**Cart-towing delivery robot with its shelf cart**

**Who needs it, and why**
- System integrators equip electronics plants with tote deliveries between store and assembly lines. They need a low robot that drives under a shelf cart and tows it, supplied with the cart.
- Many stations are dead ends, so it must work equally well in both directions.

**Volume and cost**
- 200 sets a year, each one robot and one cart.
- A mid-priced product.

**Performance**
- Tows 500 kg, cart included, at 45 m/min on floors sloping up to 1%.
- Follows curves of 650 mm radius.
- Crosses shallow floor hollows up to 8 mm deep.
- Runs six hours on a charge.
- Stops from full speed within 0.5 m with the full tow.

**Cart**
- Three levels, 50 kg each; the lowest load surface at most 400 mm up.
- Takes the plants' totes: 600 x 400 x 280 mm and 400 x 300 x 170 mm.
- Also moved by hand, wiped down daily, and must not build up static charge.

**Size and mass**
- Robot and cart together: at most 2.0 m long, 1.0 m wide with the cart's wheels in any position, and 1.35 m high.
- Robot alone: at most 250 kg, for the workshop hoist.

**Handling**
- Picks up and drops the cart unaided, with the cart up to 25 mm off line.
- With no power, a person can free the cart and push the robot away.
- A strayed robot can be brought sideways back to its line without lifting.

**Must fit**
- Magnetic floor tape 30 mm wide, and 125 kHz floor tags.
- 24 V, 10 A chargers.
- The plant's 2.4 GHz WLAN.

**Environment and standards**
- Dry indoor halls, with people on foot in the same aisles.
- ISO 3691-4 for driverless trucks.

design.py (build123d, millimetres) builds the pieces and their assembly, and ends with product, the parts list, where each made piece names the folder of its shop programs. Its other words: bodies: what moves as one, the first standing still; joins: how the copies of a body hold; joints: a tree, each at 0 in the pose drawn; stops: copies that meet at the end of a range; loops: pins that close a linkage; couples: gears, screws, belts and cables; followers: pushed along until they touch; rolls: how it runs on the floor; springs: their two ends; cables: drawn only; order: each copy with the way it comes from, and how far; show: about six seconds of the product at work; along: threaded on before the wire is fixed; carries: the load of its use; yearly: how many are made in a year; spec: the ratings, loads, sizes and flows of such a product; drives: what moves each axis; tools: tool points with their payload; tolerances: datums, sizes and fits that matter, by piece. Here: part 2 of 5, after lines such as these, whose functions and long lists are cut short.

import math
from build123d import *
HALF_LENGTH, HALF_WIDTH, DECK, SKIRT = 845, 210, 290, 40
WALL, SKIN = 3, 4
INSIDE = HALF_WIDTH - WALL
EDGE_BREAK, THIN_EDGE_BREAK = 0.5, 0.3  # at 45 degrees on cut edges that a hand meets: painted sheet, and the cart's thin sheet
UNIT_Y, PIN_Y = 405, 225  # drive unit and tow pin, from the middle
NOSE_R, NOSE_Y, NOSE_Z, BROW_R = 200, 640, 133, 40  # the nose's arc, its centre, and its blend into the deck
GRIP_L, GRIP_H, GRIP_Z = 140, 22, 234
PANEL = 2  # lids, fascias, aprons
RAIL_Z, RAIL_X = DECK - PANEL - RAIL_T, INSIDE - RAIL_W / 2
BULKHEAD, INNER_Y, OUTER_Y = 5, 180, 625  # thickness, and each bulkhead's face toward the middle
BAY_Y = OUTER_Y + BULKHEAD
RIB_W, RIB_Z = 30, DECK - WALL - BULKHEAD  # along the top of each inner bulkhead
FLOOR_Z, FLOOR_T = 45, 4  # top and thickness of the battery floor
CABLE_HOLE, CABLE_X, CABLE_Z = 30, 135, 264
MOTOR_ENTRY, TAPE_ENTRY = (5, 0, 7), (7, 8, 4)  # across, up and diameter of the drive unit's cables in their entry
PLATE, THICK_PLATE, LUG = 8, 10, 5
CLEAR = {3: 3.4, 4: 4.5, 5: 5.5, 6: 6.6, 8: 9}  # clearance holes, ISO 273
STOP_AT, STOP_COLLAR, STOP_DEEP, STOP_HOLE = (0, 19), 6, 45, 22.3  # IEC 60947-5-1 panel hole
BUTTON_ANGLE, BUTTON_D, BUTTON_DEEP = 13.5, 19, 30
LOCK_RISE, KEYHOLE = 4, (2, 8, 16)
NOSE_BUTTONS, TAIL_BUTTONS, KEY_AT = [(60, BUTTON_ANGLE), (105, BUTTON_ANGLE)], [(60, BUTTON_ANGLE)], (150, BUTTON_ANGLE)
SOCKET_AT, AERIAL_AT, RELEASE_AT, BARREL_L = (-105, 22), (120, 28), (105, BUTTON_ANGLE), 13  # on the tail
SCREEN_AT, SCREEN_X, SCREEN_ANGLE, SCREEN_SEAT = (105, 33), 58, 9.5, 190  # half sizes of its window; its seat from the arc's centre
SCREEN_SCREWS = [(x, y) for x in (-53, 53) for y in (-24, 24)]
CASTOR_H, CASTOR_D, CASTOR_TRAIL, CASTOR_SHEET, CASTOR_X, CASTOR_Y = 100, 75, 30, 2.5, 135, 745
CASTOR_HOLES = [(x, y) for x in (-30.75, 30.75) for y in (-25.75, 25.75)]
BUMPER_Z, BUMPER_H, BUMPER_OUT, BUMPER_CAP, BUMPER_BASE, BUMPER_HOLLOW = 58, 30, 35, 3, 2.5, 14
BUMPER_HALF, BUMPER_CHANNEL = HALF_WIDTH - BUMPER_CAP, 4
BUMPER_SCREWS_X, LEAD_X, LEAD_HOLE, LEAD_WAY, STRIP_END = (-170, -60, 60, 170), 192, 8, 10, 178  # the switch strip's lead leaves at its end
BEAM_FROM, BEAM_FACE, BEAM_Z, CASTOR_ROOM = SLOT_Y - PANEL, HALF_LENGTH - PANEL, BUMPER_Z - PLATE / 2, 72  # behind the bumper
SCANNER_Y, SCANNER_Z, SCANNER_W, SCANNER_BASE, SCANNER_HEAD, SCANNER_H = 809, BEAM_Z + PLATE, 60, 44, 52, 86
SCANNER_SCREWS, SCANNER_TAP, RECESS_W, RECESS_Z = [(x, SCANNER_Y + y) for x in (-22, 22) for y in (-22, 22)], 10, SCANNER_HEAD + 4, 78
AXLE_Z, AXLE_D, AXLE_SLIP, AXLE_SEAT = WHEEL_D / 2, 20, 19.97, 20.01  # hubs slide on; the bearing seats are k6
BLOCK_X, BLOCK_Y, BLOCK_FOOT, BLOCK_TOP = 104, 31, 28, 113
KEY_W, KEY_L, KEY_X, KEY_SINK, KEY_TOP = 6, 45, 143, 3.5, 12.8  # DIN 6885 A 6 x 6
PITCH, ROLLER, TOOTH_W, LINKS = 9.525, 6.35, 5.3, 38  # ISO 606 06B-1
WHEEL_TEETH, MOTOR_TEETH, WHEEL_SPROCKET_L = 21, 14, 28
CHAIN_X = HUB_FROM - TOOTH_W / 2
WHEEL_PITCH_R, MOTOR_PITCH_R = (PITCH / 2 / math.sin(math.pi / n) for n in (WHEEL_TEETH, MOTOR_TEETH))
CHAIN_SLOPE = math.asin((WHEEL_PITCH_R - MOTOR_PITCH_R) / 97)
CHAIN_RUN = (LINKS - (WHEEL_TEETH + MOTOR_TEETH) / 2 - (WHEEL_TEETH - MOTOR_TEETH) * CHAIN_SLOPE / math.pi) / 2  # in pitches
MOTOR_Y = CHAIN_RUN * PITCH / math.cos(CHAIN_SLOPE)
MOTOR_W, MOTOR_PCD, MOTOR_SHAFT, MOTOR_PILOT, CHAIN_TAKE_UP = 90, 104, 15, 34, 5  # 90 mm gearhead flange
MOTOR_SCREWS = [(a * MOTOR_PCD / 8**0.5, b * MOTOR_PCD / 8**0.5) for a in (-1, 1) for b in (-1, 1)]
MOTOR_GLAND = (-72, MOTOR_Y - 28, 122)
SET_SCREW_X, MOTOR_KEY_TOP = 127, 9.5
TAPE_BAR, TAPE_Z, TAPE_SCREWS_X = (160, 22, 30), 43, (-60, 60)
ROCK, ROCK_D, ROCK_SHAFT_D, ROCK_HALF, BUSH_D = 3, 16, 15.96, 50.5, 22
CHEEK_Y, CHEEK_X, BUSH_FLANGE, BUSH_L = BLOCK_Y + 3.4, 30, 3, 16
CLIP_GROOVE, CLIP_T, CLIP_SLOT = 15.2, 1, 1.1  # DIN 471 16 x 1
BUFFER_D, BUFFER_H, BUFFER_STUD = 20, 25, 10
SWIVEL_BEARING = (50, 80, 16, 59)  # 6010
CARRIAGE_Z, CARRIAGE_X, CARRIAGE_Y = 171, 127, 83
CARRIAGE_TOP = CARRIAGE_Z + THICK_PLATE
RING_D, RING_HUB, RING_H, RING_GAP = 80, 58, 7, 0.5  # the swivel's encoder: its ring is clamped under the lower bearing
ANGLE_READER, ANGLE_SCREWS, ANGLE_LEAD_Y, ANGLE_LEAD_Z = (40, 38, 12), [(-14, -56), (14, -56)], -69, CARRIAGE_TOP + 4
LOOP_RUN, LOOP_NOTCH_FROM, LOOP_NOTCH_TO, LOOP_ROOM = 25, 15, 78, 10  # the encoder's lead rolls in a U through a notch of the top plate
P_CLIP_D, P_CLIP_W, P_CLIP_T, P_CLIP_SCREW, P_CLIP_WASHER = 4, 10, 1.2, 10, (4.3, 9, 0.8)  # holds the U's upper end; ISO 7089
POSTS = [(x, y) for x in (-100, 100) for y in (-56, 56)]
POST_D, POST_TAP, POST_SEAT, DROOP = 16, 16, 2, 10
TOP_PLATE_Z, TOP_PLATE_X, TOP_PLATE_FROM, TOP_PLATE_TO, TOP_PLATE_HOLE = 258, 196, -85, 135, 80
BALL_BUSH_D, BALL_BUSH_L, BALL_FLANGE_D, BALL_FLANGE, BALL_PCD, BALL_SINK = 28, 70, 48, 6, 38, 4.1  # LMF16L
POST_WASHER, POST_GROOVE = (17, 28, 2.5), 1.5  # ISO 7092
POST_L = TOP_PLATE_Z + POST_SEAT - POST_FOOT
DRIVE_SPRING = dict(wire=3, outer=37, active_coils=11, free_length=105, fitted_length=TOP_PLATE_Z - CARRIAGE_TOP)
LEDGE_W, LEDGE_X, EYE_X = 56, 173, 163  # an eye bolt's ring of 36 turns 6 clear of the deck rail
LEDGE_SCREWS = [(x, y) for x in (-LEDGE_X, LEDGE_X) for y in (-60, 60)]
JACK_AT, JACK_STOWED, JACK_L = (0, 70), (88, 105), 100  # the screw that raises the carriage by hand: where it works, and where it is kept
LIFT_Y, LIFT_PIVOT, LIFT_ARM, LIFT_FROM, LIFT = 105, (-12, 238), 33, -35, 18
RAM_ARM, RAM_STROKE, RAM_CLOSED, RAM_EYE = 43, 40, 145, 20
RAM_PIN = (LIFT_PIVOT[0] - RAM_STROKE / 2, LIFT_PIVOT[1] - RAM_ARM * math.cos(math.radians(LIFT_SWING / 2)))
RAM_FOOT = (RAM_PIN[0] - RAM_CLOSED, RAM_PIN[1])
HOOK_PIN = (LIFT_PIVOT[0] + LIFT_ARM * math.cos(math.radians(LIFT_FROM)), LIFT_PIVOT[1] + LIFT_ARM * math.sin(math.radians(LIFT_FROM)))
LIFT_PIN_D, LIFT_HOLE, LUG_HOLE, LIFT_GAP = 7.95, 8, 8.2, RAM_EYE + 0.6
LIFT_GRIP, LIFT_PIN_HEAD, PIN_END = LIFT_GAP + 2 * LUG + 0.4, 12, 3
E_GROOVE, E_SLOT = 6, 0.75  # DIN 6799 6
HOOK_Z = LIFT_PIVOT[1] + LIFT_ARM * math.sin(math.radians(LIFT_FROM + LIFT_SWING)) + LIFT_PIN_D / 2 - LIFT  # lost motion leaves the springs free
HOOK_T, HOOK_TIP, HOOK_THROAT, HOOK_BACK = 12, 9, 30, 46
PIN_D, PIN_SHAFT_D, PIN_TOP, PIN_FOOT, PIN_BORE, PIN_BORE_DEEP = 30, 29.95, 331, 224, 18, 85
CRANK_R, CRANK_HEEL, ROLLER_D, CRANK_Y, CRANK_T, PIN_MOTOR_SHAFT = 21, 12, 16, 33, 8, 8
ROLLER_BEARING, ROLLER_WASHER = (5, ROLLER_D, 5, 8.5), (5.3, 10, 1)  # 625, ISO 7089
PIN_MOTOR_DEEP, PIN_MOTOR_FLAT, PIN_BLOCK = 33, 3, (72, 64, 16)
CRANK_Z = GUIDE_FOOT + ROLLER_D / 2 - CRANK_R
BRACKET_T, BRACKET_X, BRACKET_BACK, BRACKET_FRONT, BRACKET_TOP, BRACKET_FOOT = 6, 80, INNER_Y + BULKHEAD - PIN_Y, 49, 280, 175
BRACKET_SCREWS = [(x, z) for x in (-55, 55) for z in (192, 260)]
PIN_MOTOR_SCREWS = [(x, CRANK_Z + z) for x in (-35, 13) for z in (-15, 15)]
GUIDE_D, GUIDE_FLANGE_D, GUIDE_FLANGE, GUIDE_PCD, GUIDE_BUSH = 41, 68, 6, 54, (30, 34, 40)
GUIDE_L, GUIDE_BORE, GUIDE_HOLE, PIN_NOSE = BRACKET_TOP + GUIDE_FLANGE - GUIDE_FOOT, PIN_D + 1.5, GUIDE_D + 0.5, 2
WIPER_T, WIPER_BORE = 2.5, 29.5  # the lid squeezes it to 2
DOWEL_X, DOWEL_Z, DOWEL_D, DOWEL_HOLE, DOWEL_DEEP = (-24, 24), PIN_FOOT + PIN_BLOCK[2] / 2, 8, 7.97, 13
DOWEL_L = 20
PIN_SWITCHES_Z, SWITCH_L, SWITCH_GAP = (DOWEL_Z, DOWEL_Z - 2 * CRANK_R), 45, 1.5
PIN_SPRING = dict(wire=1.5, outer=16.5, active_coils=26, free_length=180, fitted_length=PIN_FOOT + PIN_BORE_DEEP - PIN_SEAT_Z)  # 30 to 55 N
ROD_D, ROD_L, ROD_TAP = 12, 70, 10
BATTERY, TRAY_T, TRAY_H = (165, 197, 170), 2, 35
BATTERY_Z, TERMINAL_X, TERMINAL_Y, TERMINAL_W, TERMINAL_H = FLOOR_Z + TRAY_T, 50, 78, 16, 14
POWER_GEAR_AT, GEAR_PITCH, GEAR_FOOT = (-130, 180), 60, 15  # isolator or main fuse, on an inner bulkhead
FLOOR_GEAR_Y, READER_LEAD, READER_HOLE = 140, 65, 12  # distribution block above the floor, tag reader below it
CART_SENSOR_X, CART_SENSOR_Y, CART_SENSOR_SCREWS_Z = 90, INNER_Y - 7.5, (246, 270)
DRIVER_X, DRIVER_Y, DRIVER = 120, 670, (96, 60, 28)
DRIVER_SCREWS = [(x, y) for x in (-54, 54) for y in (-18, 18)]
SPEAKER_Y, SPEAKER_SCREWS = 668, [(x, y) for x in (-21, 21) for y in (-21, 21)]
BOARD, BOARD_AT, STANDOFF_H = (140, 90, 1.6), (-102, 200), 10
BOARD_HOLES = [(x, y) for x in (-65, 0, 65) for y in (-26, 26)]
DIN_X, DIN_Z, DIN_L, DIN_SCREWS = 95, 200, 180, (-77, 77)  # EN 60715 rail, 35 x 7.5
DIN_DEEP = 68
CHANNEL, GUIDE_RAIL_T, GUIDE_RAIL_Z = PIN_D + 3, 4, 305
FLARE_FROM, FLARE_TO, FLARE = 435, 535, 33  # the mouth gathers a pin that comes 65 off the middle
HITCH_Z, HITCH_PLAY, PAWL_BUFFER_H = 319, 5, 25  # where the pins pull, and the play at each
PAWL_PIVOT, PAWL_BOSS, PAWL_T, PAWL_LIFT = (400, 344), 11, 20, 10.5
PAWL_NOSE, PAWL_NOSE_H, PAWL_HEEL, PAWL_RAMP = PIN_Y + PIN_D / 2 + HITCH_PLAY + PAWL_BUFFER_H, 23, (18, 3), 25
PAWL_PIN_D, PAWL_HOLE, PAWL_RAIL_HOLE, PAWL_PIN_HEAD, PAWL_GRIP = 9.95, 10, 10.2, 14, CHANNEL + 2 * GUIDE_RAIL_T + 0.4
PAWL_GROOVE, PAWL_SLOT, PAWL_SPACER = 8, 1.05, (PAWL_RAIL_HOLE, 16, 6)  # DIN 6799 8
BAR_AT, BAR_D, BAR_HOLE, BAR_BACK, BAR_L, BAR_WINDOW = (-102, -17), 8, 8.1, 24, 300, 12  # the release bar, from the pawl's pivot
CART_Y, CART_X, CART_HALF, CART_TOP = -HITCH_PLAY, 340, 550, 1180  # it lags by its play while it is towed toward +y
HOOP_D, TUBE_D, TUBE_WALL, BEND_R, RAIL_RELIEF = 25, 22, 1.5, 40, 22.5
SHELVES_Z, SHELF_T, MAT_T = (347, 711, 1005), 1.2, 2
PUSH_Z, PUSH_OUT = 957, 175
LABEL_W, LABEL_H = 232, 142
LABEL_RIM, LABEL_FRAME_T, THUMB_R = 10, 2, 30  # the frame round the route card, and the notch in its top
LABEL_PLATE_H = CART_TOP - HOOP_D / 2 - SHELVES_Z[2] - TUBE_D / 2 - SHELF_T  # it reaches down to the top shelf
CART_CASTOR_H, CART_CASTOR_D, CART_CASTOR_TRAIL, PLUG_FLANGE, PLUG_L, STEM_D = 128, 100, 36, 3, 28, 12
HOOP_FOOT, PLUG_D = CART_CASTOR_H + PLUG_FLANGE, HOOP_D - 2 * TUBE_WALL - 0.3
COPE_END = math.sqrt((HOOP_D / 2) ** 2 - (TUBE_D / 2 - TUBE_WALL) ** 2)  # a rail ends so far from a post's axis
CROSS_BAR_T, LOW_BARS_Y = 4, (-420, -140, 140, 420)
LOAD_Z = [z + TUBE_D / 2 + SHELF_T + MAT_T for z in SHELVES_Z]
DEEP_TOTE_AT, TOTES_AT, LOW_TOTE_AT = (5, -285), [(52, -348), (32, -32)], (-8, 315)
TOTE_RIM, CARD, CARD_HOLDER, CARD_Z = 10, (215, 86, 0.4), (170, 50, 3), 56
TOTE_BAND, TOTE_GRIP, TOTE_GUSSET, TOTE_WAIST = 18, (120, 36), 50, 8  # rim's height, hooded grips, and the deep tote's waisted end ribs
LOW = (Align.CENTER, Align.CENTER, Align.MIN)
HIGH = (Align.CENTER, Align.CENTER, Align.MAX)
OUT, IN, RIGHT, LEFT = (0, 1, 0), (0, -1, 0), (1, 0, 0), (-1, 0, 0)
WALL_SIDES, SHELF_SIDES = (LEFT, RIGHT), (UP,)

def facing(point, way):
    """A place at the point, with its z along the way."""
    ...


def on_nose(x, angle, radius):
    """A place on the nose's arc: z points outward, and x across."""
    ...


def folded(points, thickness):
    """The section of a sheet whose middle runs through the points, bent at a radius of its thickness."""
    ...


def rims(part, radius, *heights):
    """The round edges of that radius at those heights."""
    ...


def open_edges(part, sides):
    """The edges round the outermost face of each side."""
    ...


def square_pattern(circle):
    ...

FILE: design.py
def make_lift_hook():
    top = HOOK_Z + 14
    with BuildPart() as hook:
        with BuildSketch() as outline:
            Polygon((HOOK_THROAT, CARRIAGE_TOP), (HOOK_BACK + 8, CARRIAGE_TOP), (HOOK_BACK, top), (HOOK_TIP, top), (HOOK_TIP, HOOK_Z), (HOOK_THROAT, HOOK_Z), align=None)
            fillet([v for v in outline.vertices() if v.Y > CARRIAGE_TOP + 1], 3)
        extrude(amount=HOOK_T / 2, both=True)
    return hook.part


def make_guide_post():
    with BuildPart() as post:
        Cylinder(POST_D / 2, POST_L, align=LOW)
        chamfer(post.edges().filter_by(GeomType.CIRCLE), 0.5)
        with Locations((0, 0, POST_GROOVE)):
            Cylinder(POST_D, CLIP_SLOT, align=LOW, mode=Mode.SUBTRACT)
            Cylinder(CLIP_GROOVE / 2, CLIP_SLOT, align=LOW)
        with Locations((0, 0, POST_L)):
            Cylinder(8 / 2, POST_TAP, align=HIGH, mode=Mode.SUBTRACT)
    return post.part


def coil(wire, outer, fitted_length, **_):
    with BuildPart() as spring:
        Cylinder(outer / 2, fitted_length, align=LOW)
        Hole(outer / 2 - wire)
    return spring.part


def make_drive_spring():
    return coil(**DRIVE_SPRING)


def make_top_plate():
    with BuildPart() as plate:
        with BuildSketch():
            with Locations((0, TOP_PLATE_FROM)):
                RectangleRounded(2 * TOP_PLATE_X, TOP_PLATE_TO - TOP_PLATE_FROM, 10, align=(Align.CENTER, Align.MIN))
            with Locations((JACK_STOWED[0] + 16, -TOP_PLATE_FROM)):
                RectangleRounded(TOP_PLATE_X, TOP_PLATE_TO, 10, align=(Align.MIN, Align.MIN), mode=Mode.SUBTRACT)
            with Locations((HOOK_TIP - 8, LIFT_Y)):  # hook and levers rise into it
                RectangleRounded(HOOK_BACK + 8, 40, 4, align=(Align.MIN, Align.CENTER), mode=Mode.SUBTRACT)
            with Locations((LOOP_NOTCH_FROM, ANGLE_LEAD_Y + LOOP_ROOM)):
                RectangleRounded(LOOP_NOTCH_TO - LOOP_NOTCH_FROM, -TOP_PLATE_FROM, 6, align=(Align.MIN, Align.MAX), mode=Mode.SUBTRACT)
        extrude(amount=PLATE)
        Hole(TOP_PLATE_HOLE / 2)
        with Locations((0, ANGLE_LEAD_Y + P_CLIP_SCREW)):
            Hole(4 / 2)
        with Locations(*POSTS):
            Cylinder(POST_D / 2, POST_SEAT, align=LOW, mode=Mode.SUBTRACT)  # H7, all four bored in one set-up after welding
        with Locations(*POSTS, JACK_AT, (-EYE_X, 0), (EYE_X, 0)):
            Hole(CLEAR[8] / 2)
        with Locations(*LEDGE_SCREWS, JACK_STOWED):
            Hole(8 / 2)
    return plate.part


def lug(drop, thickness):
    with BuildPart() as eye:
        with BuildSketch():
            Circle(11)
            Rectangle(22, drop, align=(Align.CENTER, Align.MIN))
        extrude(amount=thickness / 2, both=True)
        Hole(LUG_HOLE / 2)
    return eye.part


def make_actuator_lug():
    return lug(TOP_PLATE_Z - RAM_FOOT[1], LUG)


def make_lever_lug():
    return lug(TOP_PLATE_Z - LIFT_PIVOT[1], RAM_EYE)


def make_lift_lever():
    """A bell crank: the actuator pushes its lower corner, and its third pin raises the hook."""
    pins = [(x - LIFT_PIVOT[0], z - LIFT_PIVOT[1]) for x, z in (LIFT_PIVOT, RAM_PIN, HOOK_PIN)]
    with BuildPart() as lever:
        with BuildSketch():
            Polygon(*pins, align=None)
            offset(amount=10)
        extrude(amount=LUG / 2, both=True)
        with Locations(*pins):
            Hole(LIFT_HOLE / 2)
    return lever.part


def headed_pin(d, head, grip, groove, slot):
    with BuildPart() as pin:
        Cylinder(head / 2, PIN_END, align=HIGH)
        Cylinder(d / 2, grip + PIN_END, align=LOW)
        chamfer(rims(pin, d / 2, grip + PIN_END), 0.6)
        with Locations((0, 0, grip)):
            Cylinder(d, slot, align=LOW, mode=Mode.SUBTRACT)
            Cylinder(groove / 2, slot, align=LOW)
    return pin.part


def make_lift_pin():
    return headed_pin(LIFT_PIN_D, LIFT_PIN_HEAD, LIFT_GRIP, E_GROOVE, E_SLOT)


# ---------------------------------------------------------------- tow pin unit


def make_pin_bracket():  # an emergency stop puts 150 MPa into its rear bend
    back, front, top = BRACKET_BACK + BRACKET_T / 2, BRACKET_FRONT - BRACKET_T / 2, BRACKET_TOP - BRACKET_T / 2
    with BuildPart() as bracket:
        with BuildSketch(Plane.YZ):
            add(folded([(back, BRACKET_FOOT), (back, top), (front, top), (front, CRANK_Z - 23)], BRACKET_T))
        extrude(amount=BRACKET_X, both=True)
        with Locations((0, 0, BRACKET_TOP)):
            Hole(GUIDE_HOLE / 2, BRACKET_T)
            with Locations(*square_pattern(GUIDE_PCD)):
                Hole(CLEAR[5] / 2, BRACKET_T)
        with BuildSketch(Plane.XZ.offset(-back)):
            with Locations(*BRACKET_SCREWS):
                Circle(5 / 2)
            with Locations(*[(0, z) for z in PIN_SWITCHES_Z]):
                Circle(12 / 2)  # M12 x 1
            with Locations(*[(x, DOWEL_Z - CRANK_R) for x in DOWEL_X]):
                SlotCenterToCenter(2 * CRANK_R + 6, DOWEL_D + 0.6, rotation=90)
        extrude(amount=BRACKET_T, both=True, mode=Mode.SUBTRACT)
        with BuildSketch(Plane.XZ.offset(-front)):
            with Locations((0, CRANK_Z)):
                Circle(14 / 2)
            with Locations(*PIN_MOTOR_SCREWS):
                Circle(4 / 2)
        extrude(amount=BRACKET_T, both=True, mode=Mode.SUBTRACT)
    return bracket.part


def make_spring_seat():
    with BuildPart() as seat:
        with BuildSketch() as outline:
            with Locations((0, BRACKET_BACK + BRACKET_T)):
                Rectangle(34, 52, align=(Align.CENTER, Align.MIN))
            fillet(outline.vertices().group_by(Axis.Y)[-1], 12)
        extrude(amount=LUG)
        Hole(CLEAR[5] / 2)
    return seat.part


def make_spring_rod():
    with BuildPart() as rod:
        Cylinder(ROD_D / 2, ROD_L, align=LOW)
        chamfer(rims(rod, ROD_D / 2, ROD_L), 2)
        Cylinder(5 / 2, ROD_TAP, align=LOW, mode=Mode.SUBTRACT)
    return rod.part


def make_pin_guide():
    with BuildPart() as guide:
        Cylinder(GUIDE_D / 2, GUIDE_L, align=HIGH)
        Cylinder(GUIDE_FLANGE_D / 2, GUIDE_FLANGE, align=HIGH)
        Hole(GUIDE_BORE / 2)
        Cylinder(GUIDE_BUSH[1] / 2, GUIDE_BUSH[2], align=HIGH, mode=Mode.SUBTRACT)  # H7
        chamfer(rims(guide, GUIDE_BUSH[1] / 2, 0) + rims(guide, GUIDE_D / 2, -GUIDE_L), 0.6)
        with Locations(*square_pattern(GUIDE_PCD)):
            Hole(5 / 2)
    return guide.part


def make_pin_wiper():
    with BuildPart() as wiper:
        Cylinder(23, WIPER_T, align=LOW)
        Hole(WIPER_BORE / 2)
    return wiper.part


def make_tow_pin():
    with BuildPart() as pin:
        Cylinder(PIN_SHAFT_D / 2, PIN_TOP - PIN_FOOT, align=LOW)
        chamfer(rims(pin, PIN_SHAFT_D / 2, PIN_TOP - PIN_FOOT), PIN_NOSE)
        chamfer(rims(pin, PIN_SHAFT_D / 2, 0), 0.8)
        Cylinder(PIN_BORE / 2, PIN_BORE_DEEP, align=LOW, mode=Mode.SUBTRACT)  # holds the spring
    return pin.part


def make_pin_spring():
    return coil(**PIN_SPRING)


def make_pin_block():
    length, width, height = PIN_BLOCK
    with BuildPart() as block:
        Box(length, width, height)
        Hole(PIN_D / 2)
        chamfer(rims(block, PIN_D / 2, height / 2), 0.5)
        with Locations(*[facing((x, -width / 2, 0), (0, -1, 0)) for x in DOWEL_X]):
            Cylinder(DOWEL_HOLE / 2, DOWEL_DEEP + 3, align=HIGH, mode=Mode.SUBTRACT)
        with Locations(facing((0, 0, 0), (1, 0, 0))):
            Cylinder(6 / 2, length, align=LOW, mode=Mode.SUBTRACT)
    return block.part


def make_pin_crank():
    with BuildPart() as crank:
        with BuildSketch():
            with Locations((0, -CRANK_HEEL)):
                RectangleRounded(20, CRANK_R + CRANK_HEEL + 9, 6, align=(Align.CENTER, Align.MIN))
        extrude(amount=CRANK_T / 2, both=True)
        Hole(PIN_MOTOR_SHAFT / 2)
        with Locations((0, CRANK_R)):
            Hole(ROLLER_BEARING[0] / 2)
        with Locations(facing((0, 0, 0), (0, -1, 0))):
            Cylinder(4 / 2, CRANK_HEEL, align=LOW, mode=Mode.SUBTRACT)  # set screw, on the shaft's flat
    return crank.part


# ---------------------------------------------------------------- controller


def make_controller_board():
    with BuildPart() as board:
        Box(*BOARD, align=LOW)
        with Locations(*BOARD_HOLES):
            Hole(3.2 / 2)
    return board.part


# ---------------------------------------------------------------- cart


def u_tube(d, half, depth):
    """A tube bent to a U in the XZ plane: its ends stand on z = 0."""
    with BuildPart() as tube:
        with BuildLine(Plane.XZ):
            FilletPolyline((-half, 0), (-half, depth), (half, depth), (half, 0), radius=BEND_R)
        with BuildSketch():
            with Locations((-half, 0)):
                Circle(d / 2)
                Circle(d / 2 - TUBE_WALL, mode=Mode.SUBTRACT)
        sweep()
    return tube.part


def make_hoop():
    return u_tube(HOOP_D, CART_X, CART_TOP - HOOP_FOOT)


def make_push_rail():
    with BuildPart() as rail:
        add(u_tube(TUBE_D, CART_X, PUSH_OUT - COPE_END))
        with Locations((-CART_X, 0, -COPE_END), (CART_X, 0, -COPE_END)):
            Cylinder(HOOP_D / 2, 2 * TUBE_D, rotation=(90, 0, 0), mode=Mode.SUBTRACT)
    return rail.part


def shelf_rail(half, relieved):
    with BuildPart() as rail:
        with BuildSketch(Plane.YZ):
            Circle(TUBE_D / 2)
            Circle(TUBE_D / 2 - TUBE_WALL, mode=Mode.SUBTRACT)
        extrude(amount=half - COPE_END, both=True)
        with Locations((-half, 0), (half, 0)):
            Cylinder(HOOP_D / 2, 2 * TUBE_D, mode=Mode.SUBTRACT)  # coped to the posts
            if relieved:  # and to the side rails
                Cylinder(RAIL_RELIEF / 2, TUBE_D, rotation=(-90, 0, 0), align=LOW, mode=Mode.SUBTRACT)
    return rail.part


def make_end_rail():
    return shelf_rail(CART_X, relieved=True)


def make_side_rail():
    return shelf_rail(CART_HALF, relieved=False)


def make_cross_bar():
    with BuildPart() as bar:
        with BuildSketch(Plane.XZ):
            Rectangle(2 * (CART_X - 7), TUBE_D)
            with Locations((-CART_X, 0), (CART_X, 0)):
                Circle(TUBE_D / 2, mode=Mode.SUBTRACT)
        extrude(amount=CROSS_BAR_T / 2, both=True)
    return bar.part


def make_shelf(edge_break=THIN_EDGE_BREAK):
    with BuildPart() as shelf:
        with BuildSketch():
            Rectangle(2 * CART_X + 2, 2 * CART_HALF + 2)
            with GridLocations(2 * CART_X, 2 * CART_HALF, 2, 2):
                Circle(HOOP_D / 2 + 1, mode=Mode.SUBTRACT)
        extrude(amount=SHELF_T)
        if edge_break:
            chamfer(open_edges(shelf, SHELF_SIDES), edge_break)  # its lower edges lie on the rails
    return shelf.part


def make_shelf_mat():
    with BuildPart() as mat:
        with BuildSketch():
            RectangleRounded(2 * CART_X - 20, 2 * CART_HALF - 20, 25)
        extrude(amount=MAT_T)
    return mat.part


def make_label_plate():
    with BuildPart() as plate:
        with BuildSketch(Plane.XZ):
            RectangleRounded(LABEL_W, LABEL_PLATE_H, 3, align=(Align.CENTER, Align.MAX))
        extrude(amount=SHELF_T / 2, both=True)
    return plate.part


def make_guide_rail():
    """One side of the channel that the pins run in. Its flared ends draw a cart that stands askew or aside onto the tug's middle.
    The pivots' holes are drilled before welding. Two setting pins with spacers hold both rails in line while they are welded in,
    and the stitches to the shelf keep 20 from each hole."""
    side, top = (CHANNEL + GUIDE_RAIL_T) / 2, SHELVES_Z[0] + TUBE_D / 2
    mouth = side + (FLARE_TO - FLARE_FROM) * math.tan(math.radians(FLARE))
    down, up = [Vector(PAWL_PIVOT) + Vector(BAR_AT).rotate(Axis.Z, -angle) for angle in (0, PAWL_LIFT)]
    with BuildPart() as rail:
        with BuildSketch(Plane.XY.offset(GUIDE_RAIL_Z)):
            add(folded([(mouth, -FLARE_TO), (side, -FLARE_FROM), (side, FLARE_FROM), (mouth, FLARE_TO)], GUIDE_RAIL_T))
        extrude(amount=top - GUIDE_RAIL_Z)
        with BuildSketch(Plane.YZ.offset(side)):
            with Locations(*[(y, top) for y in LOW_BARS_Y]):
                Rectangle(CROSS_BAR_T + 0.3, 2 * TUBE_D)
            for s in (-1, 1):
                with Locations((s * PAWL_PIVOT[0], PAWL_PIVOT[1])):
                    Circle(PAWL_RAIL_HOLE / 2)
                with Locations((s * (down.X + up.X) / 2, (down.Y + up.Y) / 2)):  # its ends stop the release bar
                    RectangleRounded(BAR_WINDOW, up.Y - down.Y + BAR_D, 2)
        extrude(amount=GUIDE_RAIL_T, both=True, mode=Mode.SUBTRACT)
    return rail.part


def make_pawl():
    """A pin that comes in lifts it by the ramp, and it falls behind the pin. The pull lies below the pivot, and so holds it down."""
    nose, middle = PAWL_NOSE - PAWL_PIVOT[0], HITCH_Z - PAWL_PIVOT[1]
    foot = middle - BUFFER_D / 2
    heel = (nose + PAWL_HEEL[0], foot + PAWL_HEEL[1])
    ramp_top = (heel[0] + (-PAWL_BOSS - heel[1]) / math.tan(math.radians(PAWL_RAMP)), -PAWL_BOSS)
    with BuildPart() as pawl:
        with BuildSketch() as outline:
            with BuildLine():
                Polyline((0, PAWL_BOSS), (nose, foot + PAWL_NOSE_H), (nose, foot), heel, ramp_top, (0, -PAWL_BOSS))
                ThreePointArc((0, -PAWL_BOSS), (PAWL_BOSS, 0), (0, PAWL_BOSS))
            make_face()
            fillet([v for v in outline.vertices() if nose + 1 < v.X < -1], 10)
        extrude(amount=PAWL_T / 2, both=True)
        Hole(PAWL_HOLE / 2)
        with Locations(BAR_AT):
            Hole(BAR_HOLE / 2)
        with Locations(facing((nose, middle, 0), (1, 0, 0))):
            Cylinder(6 / 2, BUFFER_STUD + 2, align=LOW, mode=Mode.SUBTRACT)
    return pawl.part


def make_pawl_pin():
    return headed_pin(PAWL_PIN_D, PAWL_PIN_HEAD, PAWL_GRIP, PAWL_GROOVE, PAWL_SLOT)


def make_release_bar():
    """Rests the pawl on the rails, and reaches out past the tug's side, where a hand lifts it to free the cart."""
    with BuildPart() as bar:
        Cylinder(BAR_D / 2, BAR_L, align=LOW)
        chamfer(bar.edges().filter_by(GeomType.CIRCLE), 1)
    return bar.part


def make_castor_plug():
    with BuildPart() as plug:
        Cylinder(HOOP_D / 2, PLUG_FLANGE, align=LOW)
        Cylinder(PLUG_D / 2, PLUG_L, align=LOW)
        chamfer(rims(plug, PLUG_D / 2, PLUG_L), 1)
        Hole(STEM_D / 2)
    return plug.part


# ---------------------------------------------------------------- bought parts

CAP_HEAD = {3: (5.5, 2.5), 4: (7, 3), 5: (8.5, 4), 6: (10, 5), 8: (13, 6)}  # ISO 4762: head, key
BUTTON_HEAD = {3: (5.7, 1.65, 2), 4: (7.6, 2.2, 2.5), 5: (9.5, 2.75, 3), 6: (10.5, 3.3, 4)}  # ISO 7380: head, height, key


def hexagon(across_flats, z=0):
    with BuildSketch(Plane.XY.offset(z)) as outline:
        RegularPolygon(across_flats / 2, 6, major_radius=False)
    return outline.sketch


def make_cap_screw(d, length):
    head, key = CAP_HEAD[d]
    with BuildPart() as screw:
        Cylinder(head / 2, d, align=LOW)
        Cylinder(d / 2, length, align=HIGH)
        chamfer(rims(screw, head / 2, d) + rims(screw, d / 2, -length), 0.1 * d)
        extrude(hexagon(key, d), -0.55 * d, mode=Mode.SUBTRACT)
    return screw.part


def make_button_screw(d, length):
    head, height, key = BUTTON_HEAD[d]
    with BuildPart() as screw:
        with BuildSketch(Plane.XZ):
            with BuildLine():
                Polyline((0.65 * key, height), (0, height), (0, -length), (0.4 * d, -length), (d / 2, 0.1 * d - length), (d / 2, 0), (head / 2, 0), (head / 2, 0.15 * height))
                RadiusArc((head / 2, 0.15 * height), (0.65 * key, height), -0.6 * head)
            make_face()
        revolve(axis=Axis.Z)
        extrude(hexagon(key, height), -0.6 * height, mode=Mode.SUBTRACT)
    return screw.part


def make_hex_bolt(d, across_flats, head, length, flange=0):
    with BuildPart() as bolt:
        extrude(hexagon(across_flats), head)
        if flange:
            Cone(flange / 2, across_flats / 2, 0.3 * d, align=LOW)
            Cylinder(flange / 2, 0.15 * d, align=LOW)
        Cylinder(d / 2, length, align=HIGH)
        chamfer(rims(bolt, d / 2, -length), 0.1 * d)
    return bolt.part


def make_set_screw(d, length):
    with BuildPart() as screw:
        Cylinder(d / 2, length, align=HIGH)
        chamfer(rims(screw, d / 2, -length), 0.12 * d)
        extrude(hexagon(d / 2), -0.4 * length, mode=Mode.SUBTRACT)
    return screw.part


def make_tapping_screw():
    with BuildPart() as screw:
        Cylinder(5.5 / 2, 2.4, align=LOW)
        fillet(rims(screw, 5.5 / 2, 2.4), 1)
        Cylinder(2.9 / 2, 9.5, align=HIGH)
        chamfer(rims(screw, 2.9 / 2, -9.5), 1.1)
    return screw.part


def make_threaded_rod(d, length):
    with BuildPart() as rod:
        Cylinder(d / 2, length, align=HIGH)
        chamfer(rod.edges().filter_by(GeomType.CIRCLE), 0.1 * d)
    return rod.part


def make_nut(d, across_flats, height):
    with BuildPart() as nut:
        extrude(hexagon(across_flats), height)
        Hole(d / 2)
    return nut.part


def make_nylon_nut(d, across_flats, height):
    with BuildPart() as nut:
        extrude(hexagon(across_flats), height)
        with Locations((0, 0, height)):
            Cone(0.47 * across_flats, 0.4 * across_flats, 1.8, align=LOW)
        Hole(d / 2)
    return nut.part


def make_ring(bore, outside, width):
    with BuildPart() as ring:
        Cylinder(outside / 2, width, align=LOW)
        Hole(bore / 2)
    return ring.part


def make_inner_ring(bore, outside, width, shoulder):
    return make_ring(bore, shoulder, width)


def make_outer_ring(bore, outside, width, shoulder):
    with BuildPart() as ring:
        Cylinder(outside / 2, width, align=LOW)
        Hole(shoulder / 2 + 0.1)
        with Locations((0, 0, 0), (0, 0, width - 0.3)):  # the seals lie below the faces
            Cylinder((3 * outside + bore) / 8, 0.3, align=LOW, mode=Mode.SUBTRACT)
    return ring.part


def make_clinch_nut():
    with BuildPart() as nut:
        Cylinder(8.7 / 2, 2, align=LOW)
        Cylinder(6.4 / 2, 0.9, align=HIGH)
        Hole(5 / 2)
    return nut.part


def make_dowel():
    with BuildPart() as dowel:
        Cylinder(DOWEL_D / 2, DOWEL_L, align=LOW)
        chamfer(dowel.edges().filter_by(GeomType.CIRCLE), 0.8)
    return dowel.part


def make_circlip():
    inner = CLIP_GROOVE / 2
    with BuildPart() as clip:
        with BuildSketch():
            with Locations((0, 0.4)):
                Circle(inner + 1.8)
            Rectangle(10, inner + 3.3, align=(Align.CENTER, Align.MAX))
            Circle(inner, mode=Mode.SUBTRACT)
            Rectangle(3.3, 2 * inner, align=(Align.CENTER, Align.MAX), mode=Mode.SUBTRACT)
            with Locations((-3.3, -inner - 1.5), (3.3, -inner - 1.5)):
                Circle(0.85, mode=Mode.SUBTRACT)
        extrude(amount=CLIP_T)
    return clip.part


def make_e_clip(groove, thickness):
    with BuildPart() as clip:
        with BuildSketch():
            Circle(groove)
            Circle(groove / 2, mode=Mode.SUBTRACT)
            Rectangle(groove + 1, 0.88 * groove, align=(Align.MAX, Align.CENTER), mode=Mode.SUBTRACT)
        extrude(amount=thickness)
    return clip.part


def make_key():
    with BuildPart() as key:
        with BuildSketch(Plane.XZ):
            SlotOverall(KEY_L, KEY_W, rotation=90)
        extrude(amount=-KEY_W)
    return key.part


def make_lock_nut():
    with BuildPart() as nut:
        Cylinder(35, 11, align=LOW)
        chamfer(rims(nut, 35, 0), 4.5)
        Hole(SWIVEL_BEARING[0] / 2)
        with PolarLocations(35, 4):
            Box(5, 6, 22, mode=Mode.SUBTRACT)
    return nut.part


def make_rocking_bush():
    with BuildPart() as bush:
        Cylinder(14, BUSH_FLANGE, align=LOW)
        Cylinder(BUSH_D / 2, BUSH_L - BUSH_FLANGE, align=HIGH)
        Hole(ROCK_D / 2)
        chamfer(rims(bush, BUSH_D / 2, BUSH_FLANGE - BUSH_L), 0.4)
    return bush.part


def make_ball_bush():
    with BuildPart() as bush:
        Cylinder(BALL_BUSH_D / 2, BALL_BUSH_L, align=LOW)
        chamfer(rims(bush, BALL_BUSH_D / 2, BALL_BUSH_L), 0.6)
        Cylinder(BALL_FLANGE_D / 2, BALL_FLANGE, align=LOW)
        Hole(POST_D / 2 + 0.02)
        with Locations((0, 0, 0), (0, 0, BALL_BUSH_L - 0.8)):  # the seals lie below the faces
            Cylinder(11.6, 0.8, align=LOW, mode=Mode.SUBTRACT)
        with Locations(*square_pattern(BALL_PCD)):
            Hole(CLEAR[4] / 2)
            Cylinder(7.5 / 2, BALL_SINK, align=LOW, mode=Mode.SUBTRACT)
    return bush.part


def make_encoder_ring():
    with BuildPart() as ring:
        Cylinder(RING_D / 2, RING_H - 1.5, align=LOW)
        Cylinder(RING_HUB / 2, RING_H, align=LOW)
        Hole(SWIVEL_BEARING[0] / 2 + 0.01)
    return ring.part


def make_encoder_reader():
    """Hangs under the carriage, whose face is z = 0; its slots set the gap to the ring."""
    with BuildPart() as reader:
        with Locations((0, -RING_D / 2 - RING_GAP)):
            Box(*ANGLE_READER, align=(Align.CENTER, Align.MAX, Align.MAX))
        fillet(reader.edges().filter_by(Axis.Z), 2)
        with BuildSketch():
            with Locations(*ANGLE_SCREWS):
                SlotCenterToCenter(1, CLEAR[4], rotation=90)
        extrude(amount=-ANGLE_READER[2], mode=Mode.SUBTRACT)
        with Locations((0, ANGLE_LEAD_Y)):
            Cylinder(4, ANGLE_LEAD_Z - CARRIAGE_Z, align=LOW)  # the lead's sleeve
    return reader.part


def make_p_clip():
    """Drawn shut. The cable runs along x, and the screw stands at +y."""
    loop = P_CLIP_D / 2 + P_CLIP_T
    with BuildPart() as clip:
        with BuildSketch(Plane.YZ):
            Rectangle(P_CLIP_SCREW + P_CLIP_W / 2, 2 * P_CLIP_T, align=(Align.MIN, Align.MIN))
            with Locations((0, loop)):
                Circle(loop)
                Circle(P_CLIP_D / 2, mode=Mode.SUBTRACT)
        extrude(amount=P_CLIP_W / 2, both=True)
        fillet(clip.edges().filter_by(Axis.Z).group_by(Axis.Y)[-1], 4)
        with Locations((0, P_CLIP_SCREW)):
            Hole(4.4 / 2)
    return clip.part


def make_buffer(height):
    with BuildPart() as buffer:
        Cylinder(BUFFER_D / 2, height, align=LOW)
        Cylinder(6 / 2, BUFFER_STUD, align=HIGH)
    return buffer.part


def make_grommet(hole, plate, wall):
    with BuildPart() as grommet:
        Cylinder(hole / 2, plate, align=LOW)
        with Locations((0, 0, -0.8 * wall), (0, 0, plate)):
            Cylinder(hole / 2 + wall, 0.8 * wall, align=LOW)
        Hole(hole / 2 - wall)
    return grommet.part


def make_cable_entry():
    """A split rubber plug that grips the drive unit's four cables; y points down."""
    with BuildPart() as entry:
        Cylinder(CABLE_HOLE / 2, BULKHEAD, align=LOW)
        Cone(CABLE_HOLE / 2 - 1, CABLE_HOLE / 2 + 0.6, 3, align=HIGH)  # barb
        with Locations((0, 0, BULKHEAD)):
            Cylinder(CABLE_HOLE / 2 + 3, 3, align=LOW)
        for x, up, d in (MOTOR_ENTRY, TAPE_ENTRY):
            with Locations((-x, -up), (x, -up)):
                Hole(d / 2)
    return entry.part


def make_flush_grip():
    with BuildPart() as grip:
        with BuildSketch():
            RectangleRounded(GRIP_L + 7, GRIP_H + 5, 2)
        extrude(amount=1.5)
        with BuildSketch():
            RectangleRounded(GRIP_L - 0.2, GRIP_H - 0.2, 2)
        extrude(amount=-15)
        with Locations((0, 0, -WALL)), GridLocations(80, GRIP_H - 0.2, 2, 2):  # barbs behind the wall
            Box(12, 1.2, 2, align=HIGH)
        with BuildSketch(Plane.XY.offset(1.5)):
            RectangleRounded(GRIP_L - 3.2, GRIP_H - 3.2, 1)
        extrude(amount=-15, mode=Mode.SUBTRACT)
    return grip.part

def chain_pins():
    """The pins step by one pitch, clockwise from the top of the wheel's sprocket."""
    a, wrap = CHAIN_SLOPE, MOTOR_TEETH * (0.5 - CHAIN_SLOPE / math.pi)
    pins = []
    for s in range(LINKS):
        if s < CHAIN_RUN:
            pins.append(Vector(math.sin(a), math.cos(a)) * WHEEL_PITCH_R + Vector(math.cos(a), -math.sin(a)) * s * PITCH)
        elif s < CHAIN_RUN + wrap:
            pins.append(Vector(MOTOR_Y, 0) + Vector(0, MOTOR_PITCH_R).rotate(Axis.Z, -math.degrees(a) - (s - CHAIN_RUN) * 360 / MOTOR_TEETH))
        elif s < 2 * CHAIN_RUN + wrap:
            pins.append(Vector(MOTOR_Y, 0) + Vector(math.sin(a), -math.cos(a)) * MOTOR_PITCH_R - Vector(math.cos(a), math.sin(a)) * (s - CHAIN_RUN - wrap) * PITCH)
        else:
            pins.append(Vector(0, -WHEEL_PITCH_R).rotate(Axis.Z, math.degrees(a) - (s - 2 * CHAIN_RUN - wrap) * 360 / WHEEL_TEETH))
    return pins


def make_chain():
    pins, inner = chain_pins(), 5.72
    links = [Location((p + q) / 2, (0, 0, math.degrees(math.atan2(q.Y - p.Y, q.X - p.X)))) for p, q in zip(pins, pins[1:] + pins[:1])]
    with BuildPart() as chain:
        for places, z, height in ((links[::2], inner / 2, 8.2), (links[1::2], inner / 2 + 1.3, 7.4)):
            with BuildSketch(Plane.XY.offset(z), Plane.XY.offset(-z - 1.3)):
                with Locations(*places):
                    SlotCenterToCenter(PITCH, height)
            extrude(amount=1.3)
        with Locations(*pins):
            Cylinder(ROLLER / 2, inner)
    return chain.part


def sprocket(teeth, pitch_r, phase, bore, hub, length, key, key_top):
    """The teeth are centred on z = 0, the hub points to -z and the keyway to +y. phase: the angle of a gap."""
    seat, flare = 0.505 * ROLLER, math.radians(28)
    x, y = -seat * math.sin(flare), seat * math.cos(flare)
    with BuildPart() as wheel:
        with BuildSketch():
            Circle(pitch_r + 2)
            with PolarLocations(pitch_r, teeth, phase):
                Circle(seat, mode=Mode.SUBTRACT)
                Polygon((x, -y), (x + 6, -y - 6 * math.tan(flare)), (x + 6, y + 6 * math.tan(flare)), (x, y), align=None, mode=Mode.SUBTRACT)
        extrude(amount=TOOTH_W / 2, both=True)
        with Locations((0, 0, TOOTH_W / 2)):
            Cylinder(hub / 2, length, align=HIGH)
        Hole(bore / 2)
        Box(key, key_top, 3 * length, align=(Align.CENTER, Align.MIN, Align.CENTER), mode=Mode.SUBTRACT)
    return wheel.part


def make_wheel_sprocket():
    return sprocket(WHEEL_TEETH, WHEEL_PITCH_R, 90 - math.degrees(CHAIN_SLOPE), AXLE_D, 48, WHEEL_SPROCKET_L, KEY_W, KEY_TOP)


def make_motor_sprocket():
    phase = 90 - math.degrees(CHAIN_SLOPE) + CHAIN_RUN * 360 / MOTOR_TEETH
    with BuildPart() as wheel:
        add(sprocket(MOTOR_TEETH, MOTOR_PITCH_R, phase, MOTOR_SHAFT, 31, 25, 5, 9.8))
        with Locations(facing((0, 0, SET_SCREW_X - CHAIN_X), (0, 1, 0))):
            Cylinder(5 / 2, 20, align=LOW, mode=Mode.SUBTRACT)
    return wheel.part


def make_gearmotor():
    """Gearhead, brushless motor and brake. The flange lies on z = 0; y is up."""
    with BuildPart() as motor:
        with BuildSketch():
            RectangleRounded(MOTOR_W, MOTOR_W, 6)
        extrude(amount=-62)
        with BuildSketch(Plane.XY.offset(-62)) as stator:
            Rectangle(MOTOR_W - 4, MOTOR_W - 4)
            chamfer(stator.vertices(), 12)
        extrude(amount=-68)
        Cylinder(36, 188, align=HIGH)
        Cylinder(MOTOR_PILOT / 2, 3, align=LOW)
        gland = (MOTOR_GLAND[1] - MOTOR_Y, MOTOR_GLAND[2] - AXLE_Z, MOTOR_GLAND[0] - BLOCK_X)
        with Locations((0, gland[1] - 6, gland[2])):
            Box(40, 24, 24)
        with Locations(facing(gland, (1, 0, 0))):
            Cylinder(6, 10, align=LOW)
        with Locations(*MOTOR_SCREWS):
            Cylinder(8 / 2, 16, align=HIGH, mode=Mode.SUBTRACT)
        Cylinder(MOTOR_SHAFT / 2 + 0.05, 80, mode=Mode.SUBTRACT)
    return motor.part


def make_gearmotor_shaft():
    with BuildPart() as shaft:
        with Locations((0, 0, 1)):
            Cylinder(MOTOR_SHAFT / 2 - 0.005, 81.6)
        chamfer(shaft.edges().filter_by(GeomType.CIRCLE), 0.6)
        with BuildSketch(Plane.XZ):
            with Locations((0, 26)):
                SlotOverall(25, 5, rotation=90)
        extrude(amount=-MOTOR_KEY_TOP)
    return shaft.part


def make_tape_sensor():
    with BuildPart() as bar:
        Box(*TAPE_BAR, align=(Align.CENTER, Align.MIN, Align.CENTER))
        fillet(bar.edges().filter_by(Axis.X), 2)
        with Locations(*[facing((x, 0, 0), (0, 1, 0)) for x in TAPE_SCREWS_X]):
            Hole(CLEAR[3] / 2)
    return bar.part


def make_proximity_switch():
    with BuildPart() as switch:
        Cylinder(12 / 2, SWITCH_L - 5, align=LOW)
        Cylinder(5, SWITCH_L, align=LOW)
    return switch.part


def make_actuator():
    """The rear eye is the origin, and the rod points along x."""
    with BuildPart() as housing:
        with BuildSketch(Plane.XZ):
            Circle(RAM_EYE / 2)
            Rectangle(15, RAM_EYE, align=(Align.MIN, Align.CENTER))
            Circle(LUG_HOLE / 2, mode=Mode.SUBTRACT)
        extrude(amount=RAM_EYE / 2, both=True)
        with BuildSketch(Plane.YZ.offset(14)):
            with Locations((19, 0)):
                SlotCenterToCenter(38, 44)
        extrude(amount=30)
        with Locations(facing((44, 0, 0), (1, 0, 0))):
            Cylinder(16.5, RAM_CLOSED - 61, align=LOW)
            Cylinder(RAM_EYE / 2 + 0.1, RAM_CLOSED, align=LOW, mode=Mode.SUBTRACT)
        with Locations(facing((44, 38, 0), (1, 0, 0))):
            Cylinder(17, 58, align=LOW)
    return housing.part


def make_actuator_rod():
    with BuildPart() as rod:
        with Locations(facing((44, 0, 0), (1, 0, 0))):
            Cylinder(RAM_EYE / 2, RAM_CLOSED - 34, align=LOW)
        chamfer(rod.edges().filter_by(GeomType.CIRCLE).sort_by(Axis.X)[-1], 2)
        with Locations(facing((RAM_CLOSED, 0, 0), (0, 1, 0))):
            Hole(LUG_HOLE / 2)
    return rod.part


def make_pin_motor():
    """Worm gearmotor: its face lies on z = 0, and its shaft points to +z."""
    with BuildPart() as motor:
        with BuildSketch():
            with Locations((-11, 0)):
                RectangleRounded(58, 40, 3)
        extrude(amount=-PIN_MOTOR_DEEP)
        Cylinder(13 / 2, 1, align=LOW)
        with Locations(facing((-40, 0, -PIN_MOTOR_DEEP / 2), (-1, 0, 0))):
            Cylinder(31.5 / 2, 52, align=LOW)
        Hole(PIN_MOTOR_SHAFT / 2 + 0.05)
        with Locations(*[(x, z - CRANK_Z) for x, z in PIN_MOTOR_SCREWS]):
            Hole(CLEAR[4] / 2)
    return motor.part


def make_pin_motor_shaft():
    out = BRACKET_FRONT - CRANK_Y
    with BuildPart() as shaft:
        with Locations((0, 0, out)):
            Cylinder(PIN_MOTOR_SHAFT / 2 - 0.01, out + PIN_MOTOR_DEEP, align=HIGH)
        chamfer(shaft.edges().filter_by(GeomType.CIRCLE), 0.4)
        with Locations((0, -PIN_MOTOR_FLAT - 4, out)):
            Box(8, 8, 12, align=HIGH, mode=Mode.SUBTRACT)
    return shaft.part


def castor_fork(top, axle, trail, hub, pedal=None):
    """A pressed fork under a swivel race; the wheel trails toward +x. pedal: the wheel's diameter, if it has a brake."""
    t = CASTOR_SHEET  # the brake's pedal is drawn released, as part of the fork
    with BuildPart() as fork:
        with Locations((0, 0, top)):
            Cylinder(25, 7, align=HIGH)
        fillet(rims(fork, 25, top), 3)
        for s in (-1, 1):
            with BuildSketch(Plane.XZ.offset(s * (hub + t) / 2)):
                Polygon((-14, top - 4), (-14, top - 12), (trail - 9, axle - 4.4), (trail + 10, axle), (trail - 6, top - 22), (14, top - 4), align=None)
                with Locations((trail, axle)):
                    Circle(10)
            extrude(amount=t / 2, both=True)
        with Locations(facing((trail, 0, axle), (0, 1, 0))):
            Cylinder(6.5, hub + 2 * t + 4)
            Cylinder(6.5, hub, mode=Mode.SUBTRACT)
            Cylinder(4, hub)
        if pedal:
            with BuildSketch(Plane.XZ):
                add(folded([(15, top - 5), (trail, axle + pedal / 2 + 7), (trail + 32, axle + pedal / 2), (trail + 60, axle + pedal / 2 + 2)], t))
            extrude(amount=hub / 2 - 3, both=True)
        Hole(6.1)
    return fork.part


def king_pin(top):
    with BuildPart() as pin:
        Cylinder(6, 7.2 - top, align=HIGH)
        with Locations((0, 0, top - 7.2)):
            Cylinder(8.5, 2, align=HIGH)
    return pin.part


def castor_wheel(d, width, hub):
    with BuildPart() as wheel:
        Cylinder(d / 2, width / 2)
        Cylinder(9, hub - 0.4)
        Hole(4.1)
    return wheel.part


def castor_tyre(d, width):
    with BuildPart() as tyre:
        Cylinder(d / 2, width)
        fillet(tyre.edges().filter_by(GeomType.CIRCLE), width / 5)
        Hole(0.37 * d)
    return tyre.part


def make_tug_castor_plate():
    with BuildPart() as plate:
        with BuildSketch():
            RectangleRounded(77, 67, 6)
        extrude(amount=-CASTOR_SHEET)
        Cylinder(22, 11, align=HIGH)
        add(king_pin(-11.2))
        with Locations(*CASTOR_HOLES):
            Hole(8.2 / 2)
    return plate.part


def make_tug_castor_wheel():
    with BuildPart() as wheel:
        add(castor_wheel(0.74 * CASTOR_D, 25, 32))
        add(castor_tyre(CASTOR_D, 25))
    return wheel.part


def make_cart_castor_head():
    with BuildPart() as head:
        Cylinder(24, 5, align=HIGH)
        fillet(rims(head, 24, 0), 2.5)
        Cylinder(STEM_D / 2, 25, align=LOW)
        add(king_pin(-5.2))
    return head.part


def make_battery():
    with BuildPart() as battery:
        with BuildSketch():
            RectangleRounded(*BATTERY[:2], 4)
        extrude(amount=BATTERY[2])
        fillet(battery.edges().group_by(Axis.Z)[0], 2.5)
        with Locations((-TERMINAL_X, TERMINAL_Y, BATTERY[2]), (TERMINAL_X, TERMINAL_Y, BATTERY[2])):
            Box(TERMINAL_W, TERMINAL_W, TERMINAL_H, align=LOW)
    return battery.part


def make_terminal_cover():
    """Pushed down over a battery's post; the cable leaves toward +y."""
    with BuildPart() as cover:
        Box(TERMINAL_W + 4, TERMINAL_W + 4, TERMINAL_H + 2, align=LOW)
        fillet(cover.edges().filter_by(Axis.Z), 2)
        Box(TERMINAL_W - 0.4, TERMINAL_W - 0.4, TERMINAL_H, align=LOW, mode=Mode.SUBTRACT)
        Box(8, TERMINAL_W, TERMINAL_H - 1, align=(Align.CENTER, Align.MIN, Align.MIN), mode=Mode.SUBTRACT)
    return cover.part


def make_gear_box(width, depth, knob=0):
    """A housing on a foot with two holes: isolator, fuse holder, distribution block, tag reader."""
    with BuildPart() as box:
        with BuildSketch():
            RectangleRounded(GEAR_PITCH + 14, width, 5)
        extrude(amount=GEAR_FOOT)
        with BuildSketch():
            RectangleRounded(GEAR_PITCH - 14, width, 5)
        extrude(amount=depth)
        if knob:
            Cylinder(15, depth + 3, align=LOW)
            Box(36, 9, depth + knob, align=LOW)
        with GridLocations(GEAR_PITCH, 0, 2, 1):
            Hole(CLEAR[4] / 2)
    return box.part


def make_cart_sensor():
    low, high = CART_SENSOR_SCREWS_Z
    with BuildPart() as sensor:
        with Locations((0, 0, low - 6)):
            Box(22, GEAR_FOOT, high - low + 16, align=LOW)
        with Locations(*[facing((0, 0, z), (0, 1, 0)) for z in (low, high)]):
            Hole(CLEAR[4] / 2)
    return sensor.part


def make_motor_driver():
    length, width, height = DRIVER
    with BuildPart() as driver:
        Box(length + 22, width, WALL, align=LOW)
        Box(length, width - 8, height, align=LOW)
        with Locations((0, 0, height)), GridLocations(9, 0, 9, 1):  # fins
            Box(4, width, 8, mode=Mode.SUBTRACT)
        with Locations((0, width / 2 - 2, WALL)):  # plugs
            Box(length - 10, 4, 18, align=LOW)
        with Locations(*DRIVER_SCREWS):
            Hole(CLEAR[4] / 2)
    return driver.part


def make_speaker():
    with BuildPart() as speaker:
        with BuildSketch():
            RectangleRounded(52, 52, 5)
        extrude(amount=2)
        Cone(24, 13, 20, align=LOW)
        with Locations((0, 0, 20)):
            Cylinder(20, 14, align=LOW)
        Cone(22, 8, 12, align=LOW, mode=Mode.SUBTRACT)
        with Locations(*SPEAKER_SCREWS):
            Hole(CLEAR[3] / 2)
    return speaker.part


def make_standoff():
    with BuildPart() as standoff:
        extrude(hexagon(5.5), STANDOFF_H)
        Cylinder(3 / 2, 6, align=HIGH)
        with Locations((0, 0, STANDOFF_H)):
            Cylinder(3 / 2, 6, align=HIGH, mode=Mode.SUBTRACT)
    return standoff.part


def make_din_rail():
    with BuildPart() as rail:
        with BuildSketch(Plane.YZ):
            add(folded([(-17.5, 7), (-13, 7), (-13, 0.5), (13, 0.5), (13, 7), (17.5, 7)], 1))
        extrude(amount=DIN_L / 2, both=True)
        with Locations(*[(x, 0) for x in DIN_SCREWS]):
            Hole(CLEAR[4] / 2)
    return rail.part


def make_din_module(width, lever=False):
    """A housing that snaps over the rail's lips."""
    with BuildPart() as module:
        with BuildSketch(Plane.YZ):
            Polygon((-41, 4), (41, 4), (41, DIN_DEEP - 18), (22.5, DIN_DEEP - 18), (22.5, DIN_DEEP), (-22.5, DIN_DEEP), (-22.5, DIN_DEEP - 18), (-41, DIN_DEEP - 18), align=None)
            Rectangle(33.8, 15, mode=Mode.SUBTRACT)
            with Locations((0, 7)):
                Rectangle(35, 1, mode=Mode.SUBTRACT)
        extrude(amount=width / 2, both=True)
        if lever:
            with Locations((0, 5, DIN_DEEP)):
                Box(width - 6, 7, 9, align=LOW)
    return module.part


def make_scanner():
    with BuildPart() as scanner:
        with BuildSketch():
            RectangleRounded(SCANNER_W, SCANNER_W, 4)
        extrude(amount=SCANNER_BASE)
        with Locations((0, 0, SCANNER_BASE)):
            Cone(SCANNER_HEAD / 2, SCANNER_HEAD / 2 - 3, SCANNER_H - SCANNER_BASE, align=LOW)
        fillet(rims(scanner, SCANNER_HEAD / 2 - 3, SCANNER_H), 3)
        with Locations(*[(x, y - SCANNER_Y) for x, y in SCANNER_SCREWS]):
            Cylinder(4 / 2, SCANNER_TAP, align=LOW, mode=Mode.SUBTRACT)
    return scanner.part


def make_bumper_switch():
    with BuildPart() as strip:
        with BuildSketch(Plane.YZ.offset(-BUMPER_HALF)):
            Rectangle(9, 8, align=(Align.MIN, Align.CENTER))
        extrude(amount=BUMPER_HALF + STRIP_END)
    return strip.part


def make_screen():
    with BuildPart() as screen:
        Box(2 * SCREEN_X, 62, WALL, align=HIGH)
        Box(96, 58, 14, align=HIGH)
        with Locations(*SCREEN_SCREWS):
            Hole(3.2 / 2)
    return screen.part


def make_panel_part(d, collar, rise, behind):
    """A button, lock, socket or aerial: its collar seats on z = 0 and its barrel goes through the panel."""
    with BuildPart() as part:
        Cylinder(collar / 2, rise, align=LOW)
        fillet(rims(part, collar / 2, rise), min(rise, collar / 8) * 0.6)
        Cylinder(d / 2, BARREL_L, align=HIGH)
        Cylinder(d / 2 - 1, behind, align=HIGH)
    return part.part


def make_key_switch():
    with BuildPart() as lock:
        add(make_panel_part(BUTTON_D, 22, LOCK_RISE, BUTTON_DEEP))
        with Locations((0, 0, LOCK_RISE)):
            Box(*KEYHOLE, align=HIGH, mode=Mode.SUBTRACT)
    return lock.part


def make_stop_body():
    with BuildPart() as body:
        add(make_panel_part(22, 30, STOP_COLLAR, STOP_DEEP))
        Cylinder(9.1, 2 * STOP_COLLAR, mode=Mode.SUBTRACT)
    return body.part


def make_stop_head():
    with BuildPart() as head:
        with Locations((0, 0, -STOP_COLLAR)):
            Cylinder(9, STOP_COLLAR + 8, align=LOW)
        with Locations((0, 0, 8)):
            Cylinder(20, 14, align=LOW)
        fillet(rims(head, 20, 22), 7)
    return head.part


def make_tote(length, width, height, card=CARD, waisted=False):
    """A ribbed stacking box with a hooded grip at each end. A card snaps between two lips on its end."""
    x, y = length - 2 * TOTE_RIM, width - 2 * TOTE_RIM
    with BuildPart() as tote:
        with BuildSketch():
            RectangleRounded(x, y, 8)
        extrude(amount=height)
        for z, high in ((height - TOTE_BAND, TOTE_BAND), (6, 4)):  # rim and foot
            with BuildSketch(Plane.XY.offset(z)):
                RectangleRounded(length, width, 12)
            extrude(amount=high)
        with Locations(*[(s * k * length, 0, 6) for s in (-1, 1) for k in (0.19, 0.28, 0.45)]):
            Box(5, width, height - 12, align=LOW)
        with Locations((0, -y / 2 + 16, 6), (0, y / 2 - 16, 6)):
            Box(length, 5, height - 12, align=LOW)
        if waisted:
            with BuildSketch(Plane.XZ):
                with Locations((0, height / 2)), PolarLocations((length - TOTE_WAIST) / 2, 2):
                    Trapezoid(height - 2 * TOTE_GUSSET, TOTE_WAIST, 20, rotation=90)
            extrude(amount=width / 2, both=True, mode=Mode.SUBTRACT)
        with Locations((0, 0, height - TOTE_GRIP[1])):
            Box(length, *TOTE_GRIP, align=LOW)
            with GridLocations(x + TOTE_RIM - 2, 0, 2, 1):
                Box(TOTE_RIM - 2, TOTE_GRIP[0] - 4, TOTE_GRIP[1] - TOTE_BAND, align=LOW, mode=Mode.SUBTRACT)
        with Locations((-x / 2, 0, CARD_Z)):
            Box(card[2] + 1.2, 60, card[1] + 4, align=(Align.MAX, Align.CENTER, Align.CENTER))
            Box(card[2] + 0.1, 60, card[1] + 0.2, align=(Align.MAX, Align.CENTER, Align.CENTER), mode=Mode.SUBTRACT)
            Box(TOTE_RIM, 60, card[1] - 1.2, align=(Align.MAX, Align.CENTER, Align.CENTER), mode=Mode.SUBTRACT)
        with BuildSketch(Plane.XY.offset(3)):
            RectangleRounded(x - 5, y - 5, 6)
        extrude(amount=height, mode=Mode.SUBTRACT)
    return tote.part


def make_card(width, height, thickness):
    with BuildPart() as card:
        Box(width, height, thickness, align=LOW)
    return card.part


def make_card_frame():
    with BuildPart() as frame:
        with BuildSketch():
            RectangleRounded(LABEL_W, LABEL_H, 3)
            Rectangle(LABEL_W - 2 * LABEL_RIM, LABEL_H - 2 * LABEL_RIM, mode=Mode.SUBTRACT)
            with Locations((0, (LABEL_H - LABEL_RIM) / 2 + THUMB_R)):
                Circle(THUMB_R, mode=Mode.SUBTRACT)
        extrude(amount=LABEL_FRAME_T)
    return frame.part


def make_card_holder():
    with BuildPart() as holder:
        with BuildSketch():
            Trapezoid(*CARD_HOLDER[:2], 65)
            Rectangle(95, 22, mode=Mode.SUBTRACT)
        extrude(amount=CARD_HOLDER[2])
    return holder.part


# ---------------------------------------------------------------- where each copy stands: the nose's copies come before the tail's

HALF_TURN, UPRIGHT, INVERTED = Rot(0, 0, 180), Rot(90, 0, 0), Rot(180, 0, 0)
ENDS = NOSE, TAIL = HALF_TURN, Location()
UNITS = [end * Pos(0, UNIT_Y) for end in ENDS]
SIDES = [unit * turn for unit in UNITS for turn in (Location(), HALF_TURN)]
AXLES = [side * Location(Plane((0, 0, AXLE_Z), OUT, RIGHT)) for side in SIDES]
MOTORS = [axle * Pos(MOTOR_Y, 0) for axle in AXLES]
LIFTS = [unit * Pos(0, LIFT_Y) * UPRIGHT for unit in UNITS]
P_CLIPS = [unit * Pos(0, ANGLE_LEAD_Y, TOP_PLATE_Z + PLATE) for unit in UNITS]
PINS = [end * Pos(0, PIN_Y) for end in ENDS]
CRANKS = [pin * Pos(0, CRANK_Y, CRANK_Z) * UPRIGHT for pin in PINS]
BUMPERS = [end * Pos(0, HALF_LENGTH, BUMPER_Z) for end in ENDS]
BOARDS = [end * Location(Plane((BOARD_AT[0], BAY_Y + STANDOFF_H, BOARD_AT[1]), RIGHT, OUT)) for end in ENDS]
DIN_RAILS = [end * Location(Plane((0, BAY_Y, DIN_Z), RIGHT, OUT)) for end in ENDS]
POWER_GEAR = [end * Pos(POWER_GEAR_AT[0], INNER_Y, POWER_GEAR_AT[1]) * UPRIGHT for end in ENDS]
FLOOR_GEAR = [Pos(0, -FLOOR_GEAR_Y, FLOOR_Z - FLOOR_T) * INVERTED, Pos(0, FLOOR_GEAR_Y, FLOOR_Z)]
SCREEN = NOSE * on_nose(*SCREEN_AT, SCREEN_SEAT)
CART = Pos(0, CART_Y)
CART_ENDS = [CART * end for end in ENDS]
LABELS = [end * Location(Plane((0, CART_HALF + SHELF_T / 2, CART_TOP - HOOP_D / 2 - LABEL_PLATE_H / 2), LEFT, OUT)) for end in CART_ENDS]
PAWLS = [end * Location(Plane((0, *PAWL_PIVOT), OUT, RIGHT)) for end in CART_ENDS]
TRAILING = Rot(0, 0, -90)
CASTORS = [Pos(x, y, CASTOR_H) for y in (-CASTOR_Y, CASTOR_Y) for x in (-CASTOR_X, CASTOR_X)]
CART_CASTORS = [CART * Pos(x, y, CART_CASTOR_H) for y in (-CART_HALF, CART_HALF) for x in (-CART_X, CART_X)]
CASTOR_AXLE, CART_CASTOR_AXLE = CASTOR_D / 2 - CASTOR_H, CART_CASTOR_D / 2 - CART_CASTOR_H
TOTES = [CART * Pos(*at, LOAD_Z[1]) for at in (*TOTES_AT, LOW_TOTE_AT)]
LIFT_PINS = (RAM_FOOT, LIFT_PIVOT, RAM_PIN, HOOK_PIN)
LIFT_CHEEKS = [s * (LIFT_GAP + LUG) / 2 for s in (-1, 1)]
PIN_FACE = -PIN_BLOCK[1] / 2
FACE_R = NOSE_R + PANEL
PANEL_PARTS = [(NOSE, at) for at in (*NOSE_BUTTONS, KEY_AT)] + [(TAIL, at) for at in (*TAIL_BUTTONS, SOCKET_AT, AERIAL_AT, RELEASE_AT)]


def each(frames, *places):
    return [frame * place for frame in frames for place in places]


def level(z, points):
    return [Pos(x, y, z) for x, y in points]


def behind_fascia(at, across_flats):
    """A nut bears on the hollow face with two of its edges."""
    return on_nose(*at, math.sqrt(NOSE_R**2 - across_flats**2 / 4)) * INVERTED


PLACES = {
    # frame and covers
    "Battery floor": [Pos(0, 0, FLOOR_Z)],
    "Side wall": each(ENDS, Pos(INSIDE, 0)),
    "Deck rail": each(ENDS, Pos(RAIL_X, 0, RAIL_Z)),
    "Inner bulkhead": each(ENDS, Pos(0, INNER_Y)),
    "Bulkhead rib": each(ENDS, Pos(0, INNER_Y, RIB_Z)),
    "Outer bulkhead": each(ENDS, Pos(0, OUTER_Y)),
    "Ledge": each(SIDES, Pos(INSIDE, 0, TOP_PLATE_Z + PLATE)),
    "Castor plate": each(ENDS, Pos(0, 0, CASTOR_H)),
    "Bumper beam": each(ENDS, Pos(0, 0, BEAM_Z)),
    "Nose skin": ENDS,
    "Battery tray": [Pos(0, 0, FLOOR_Z)],
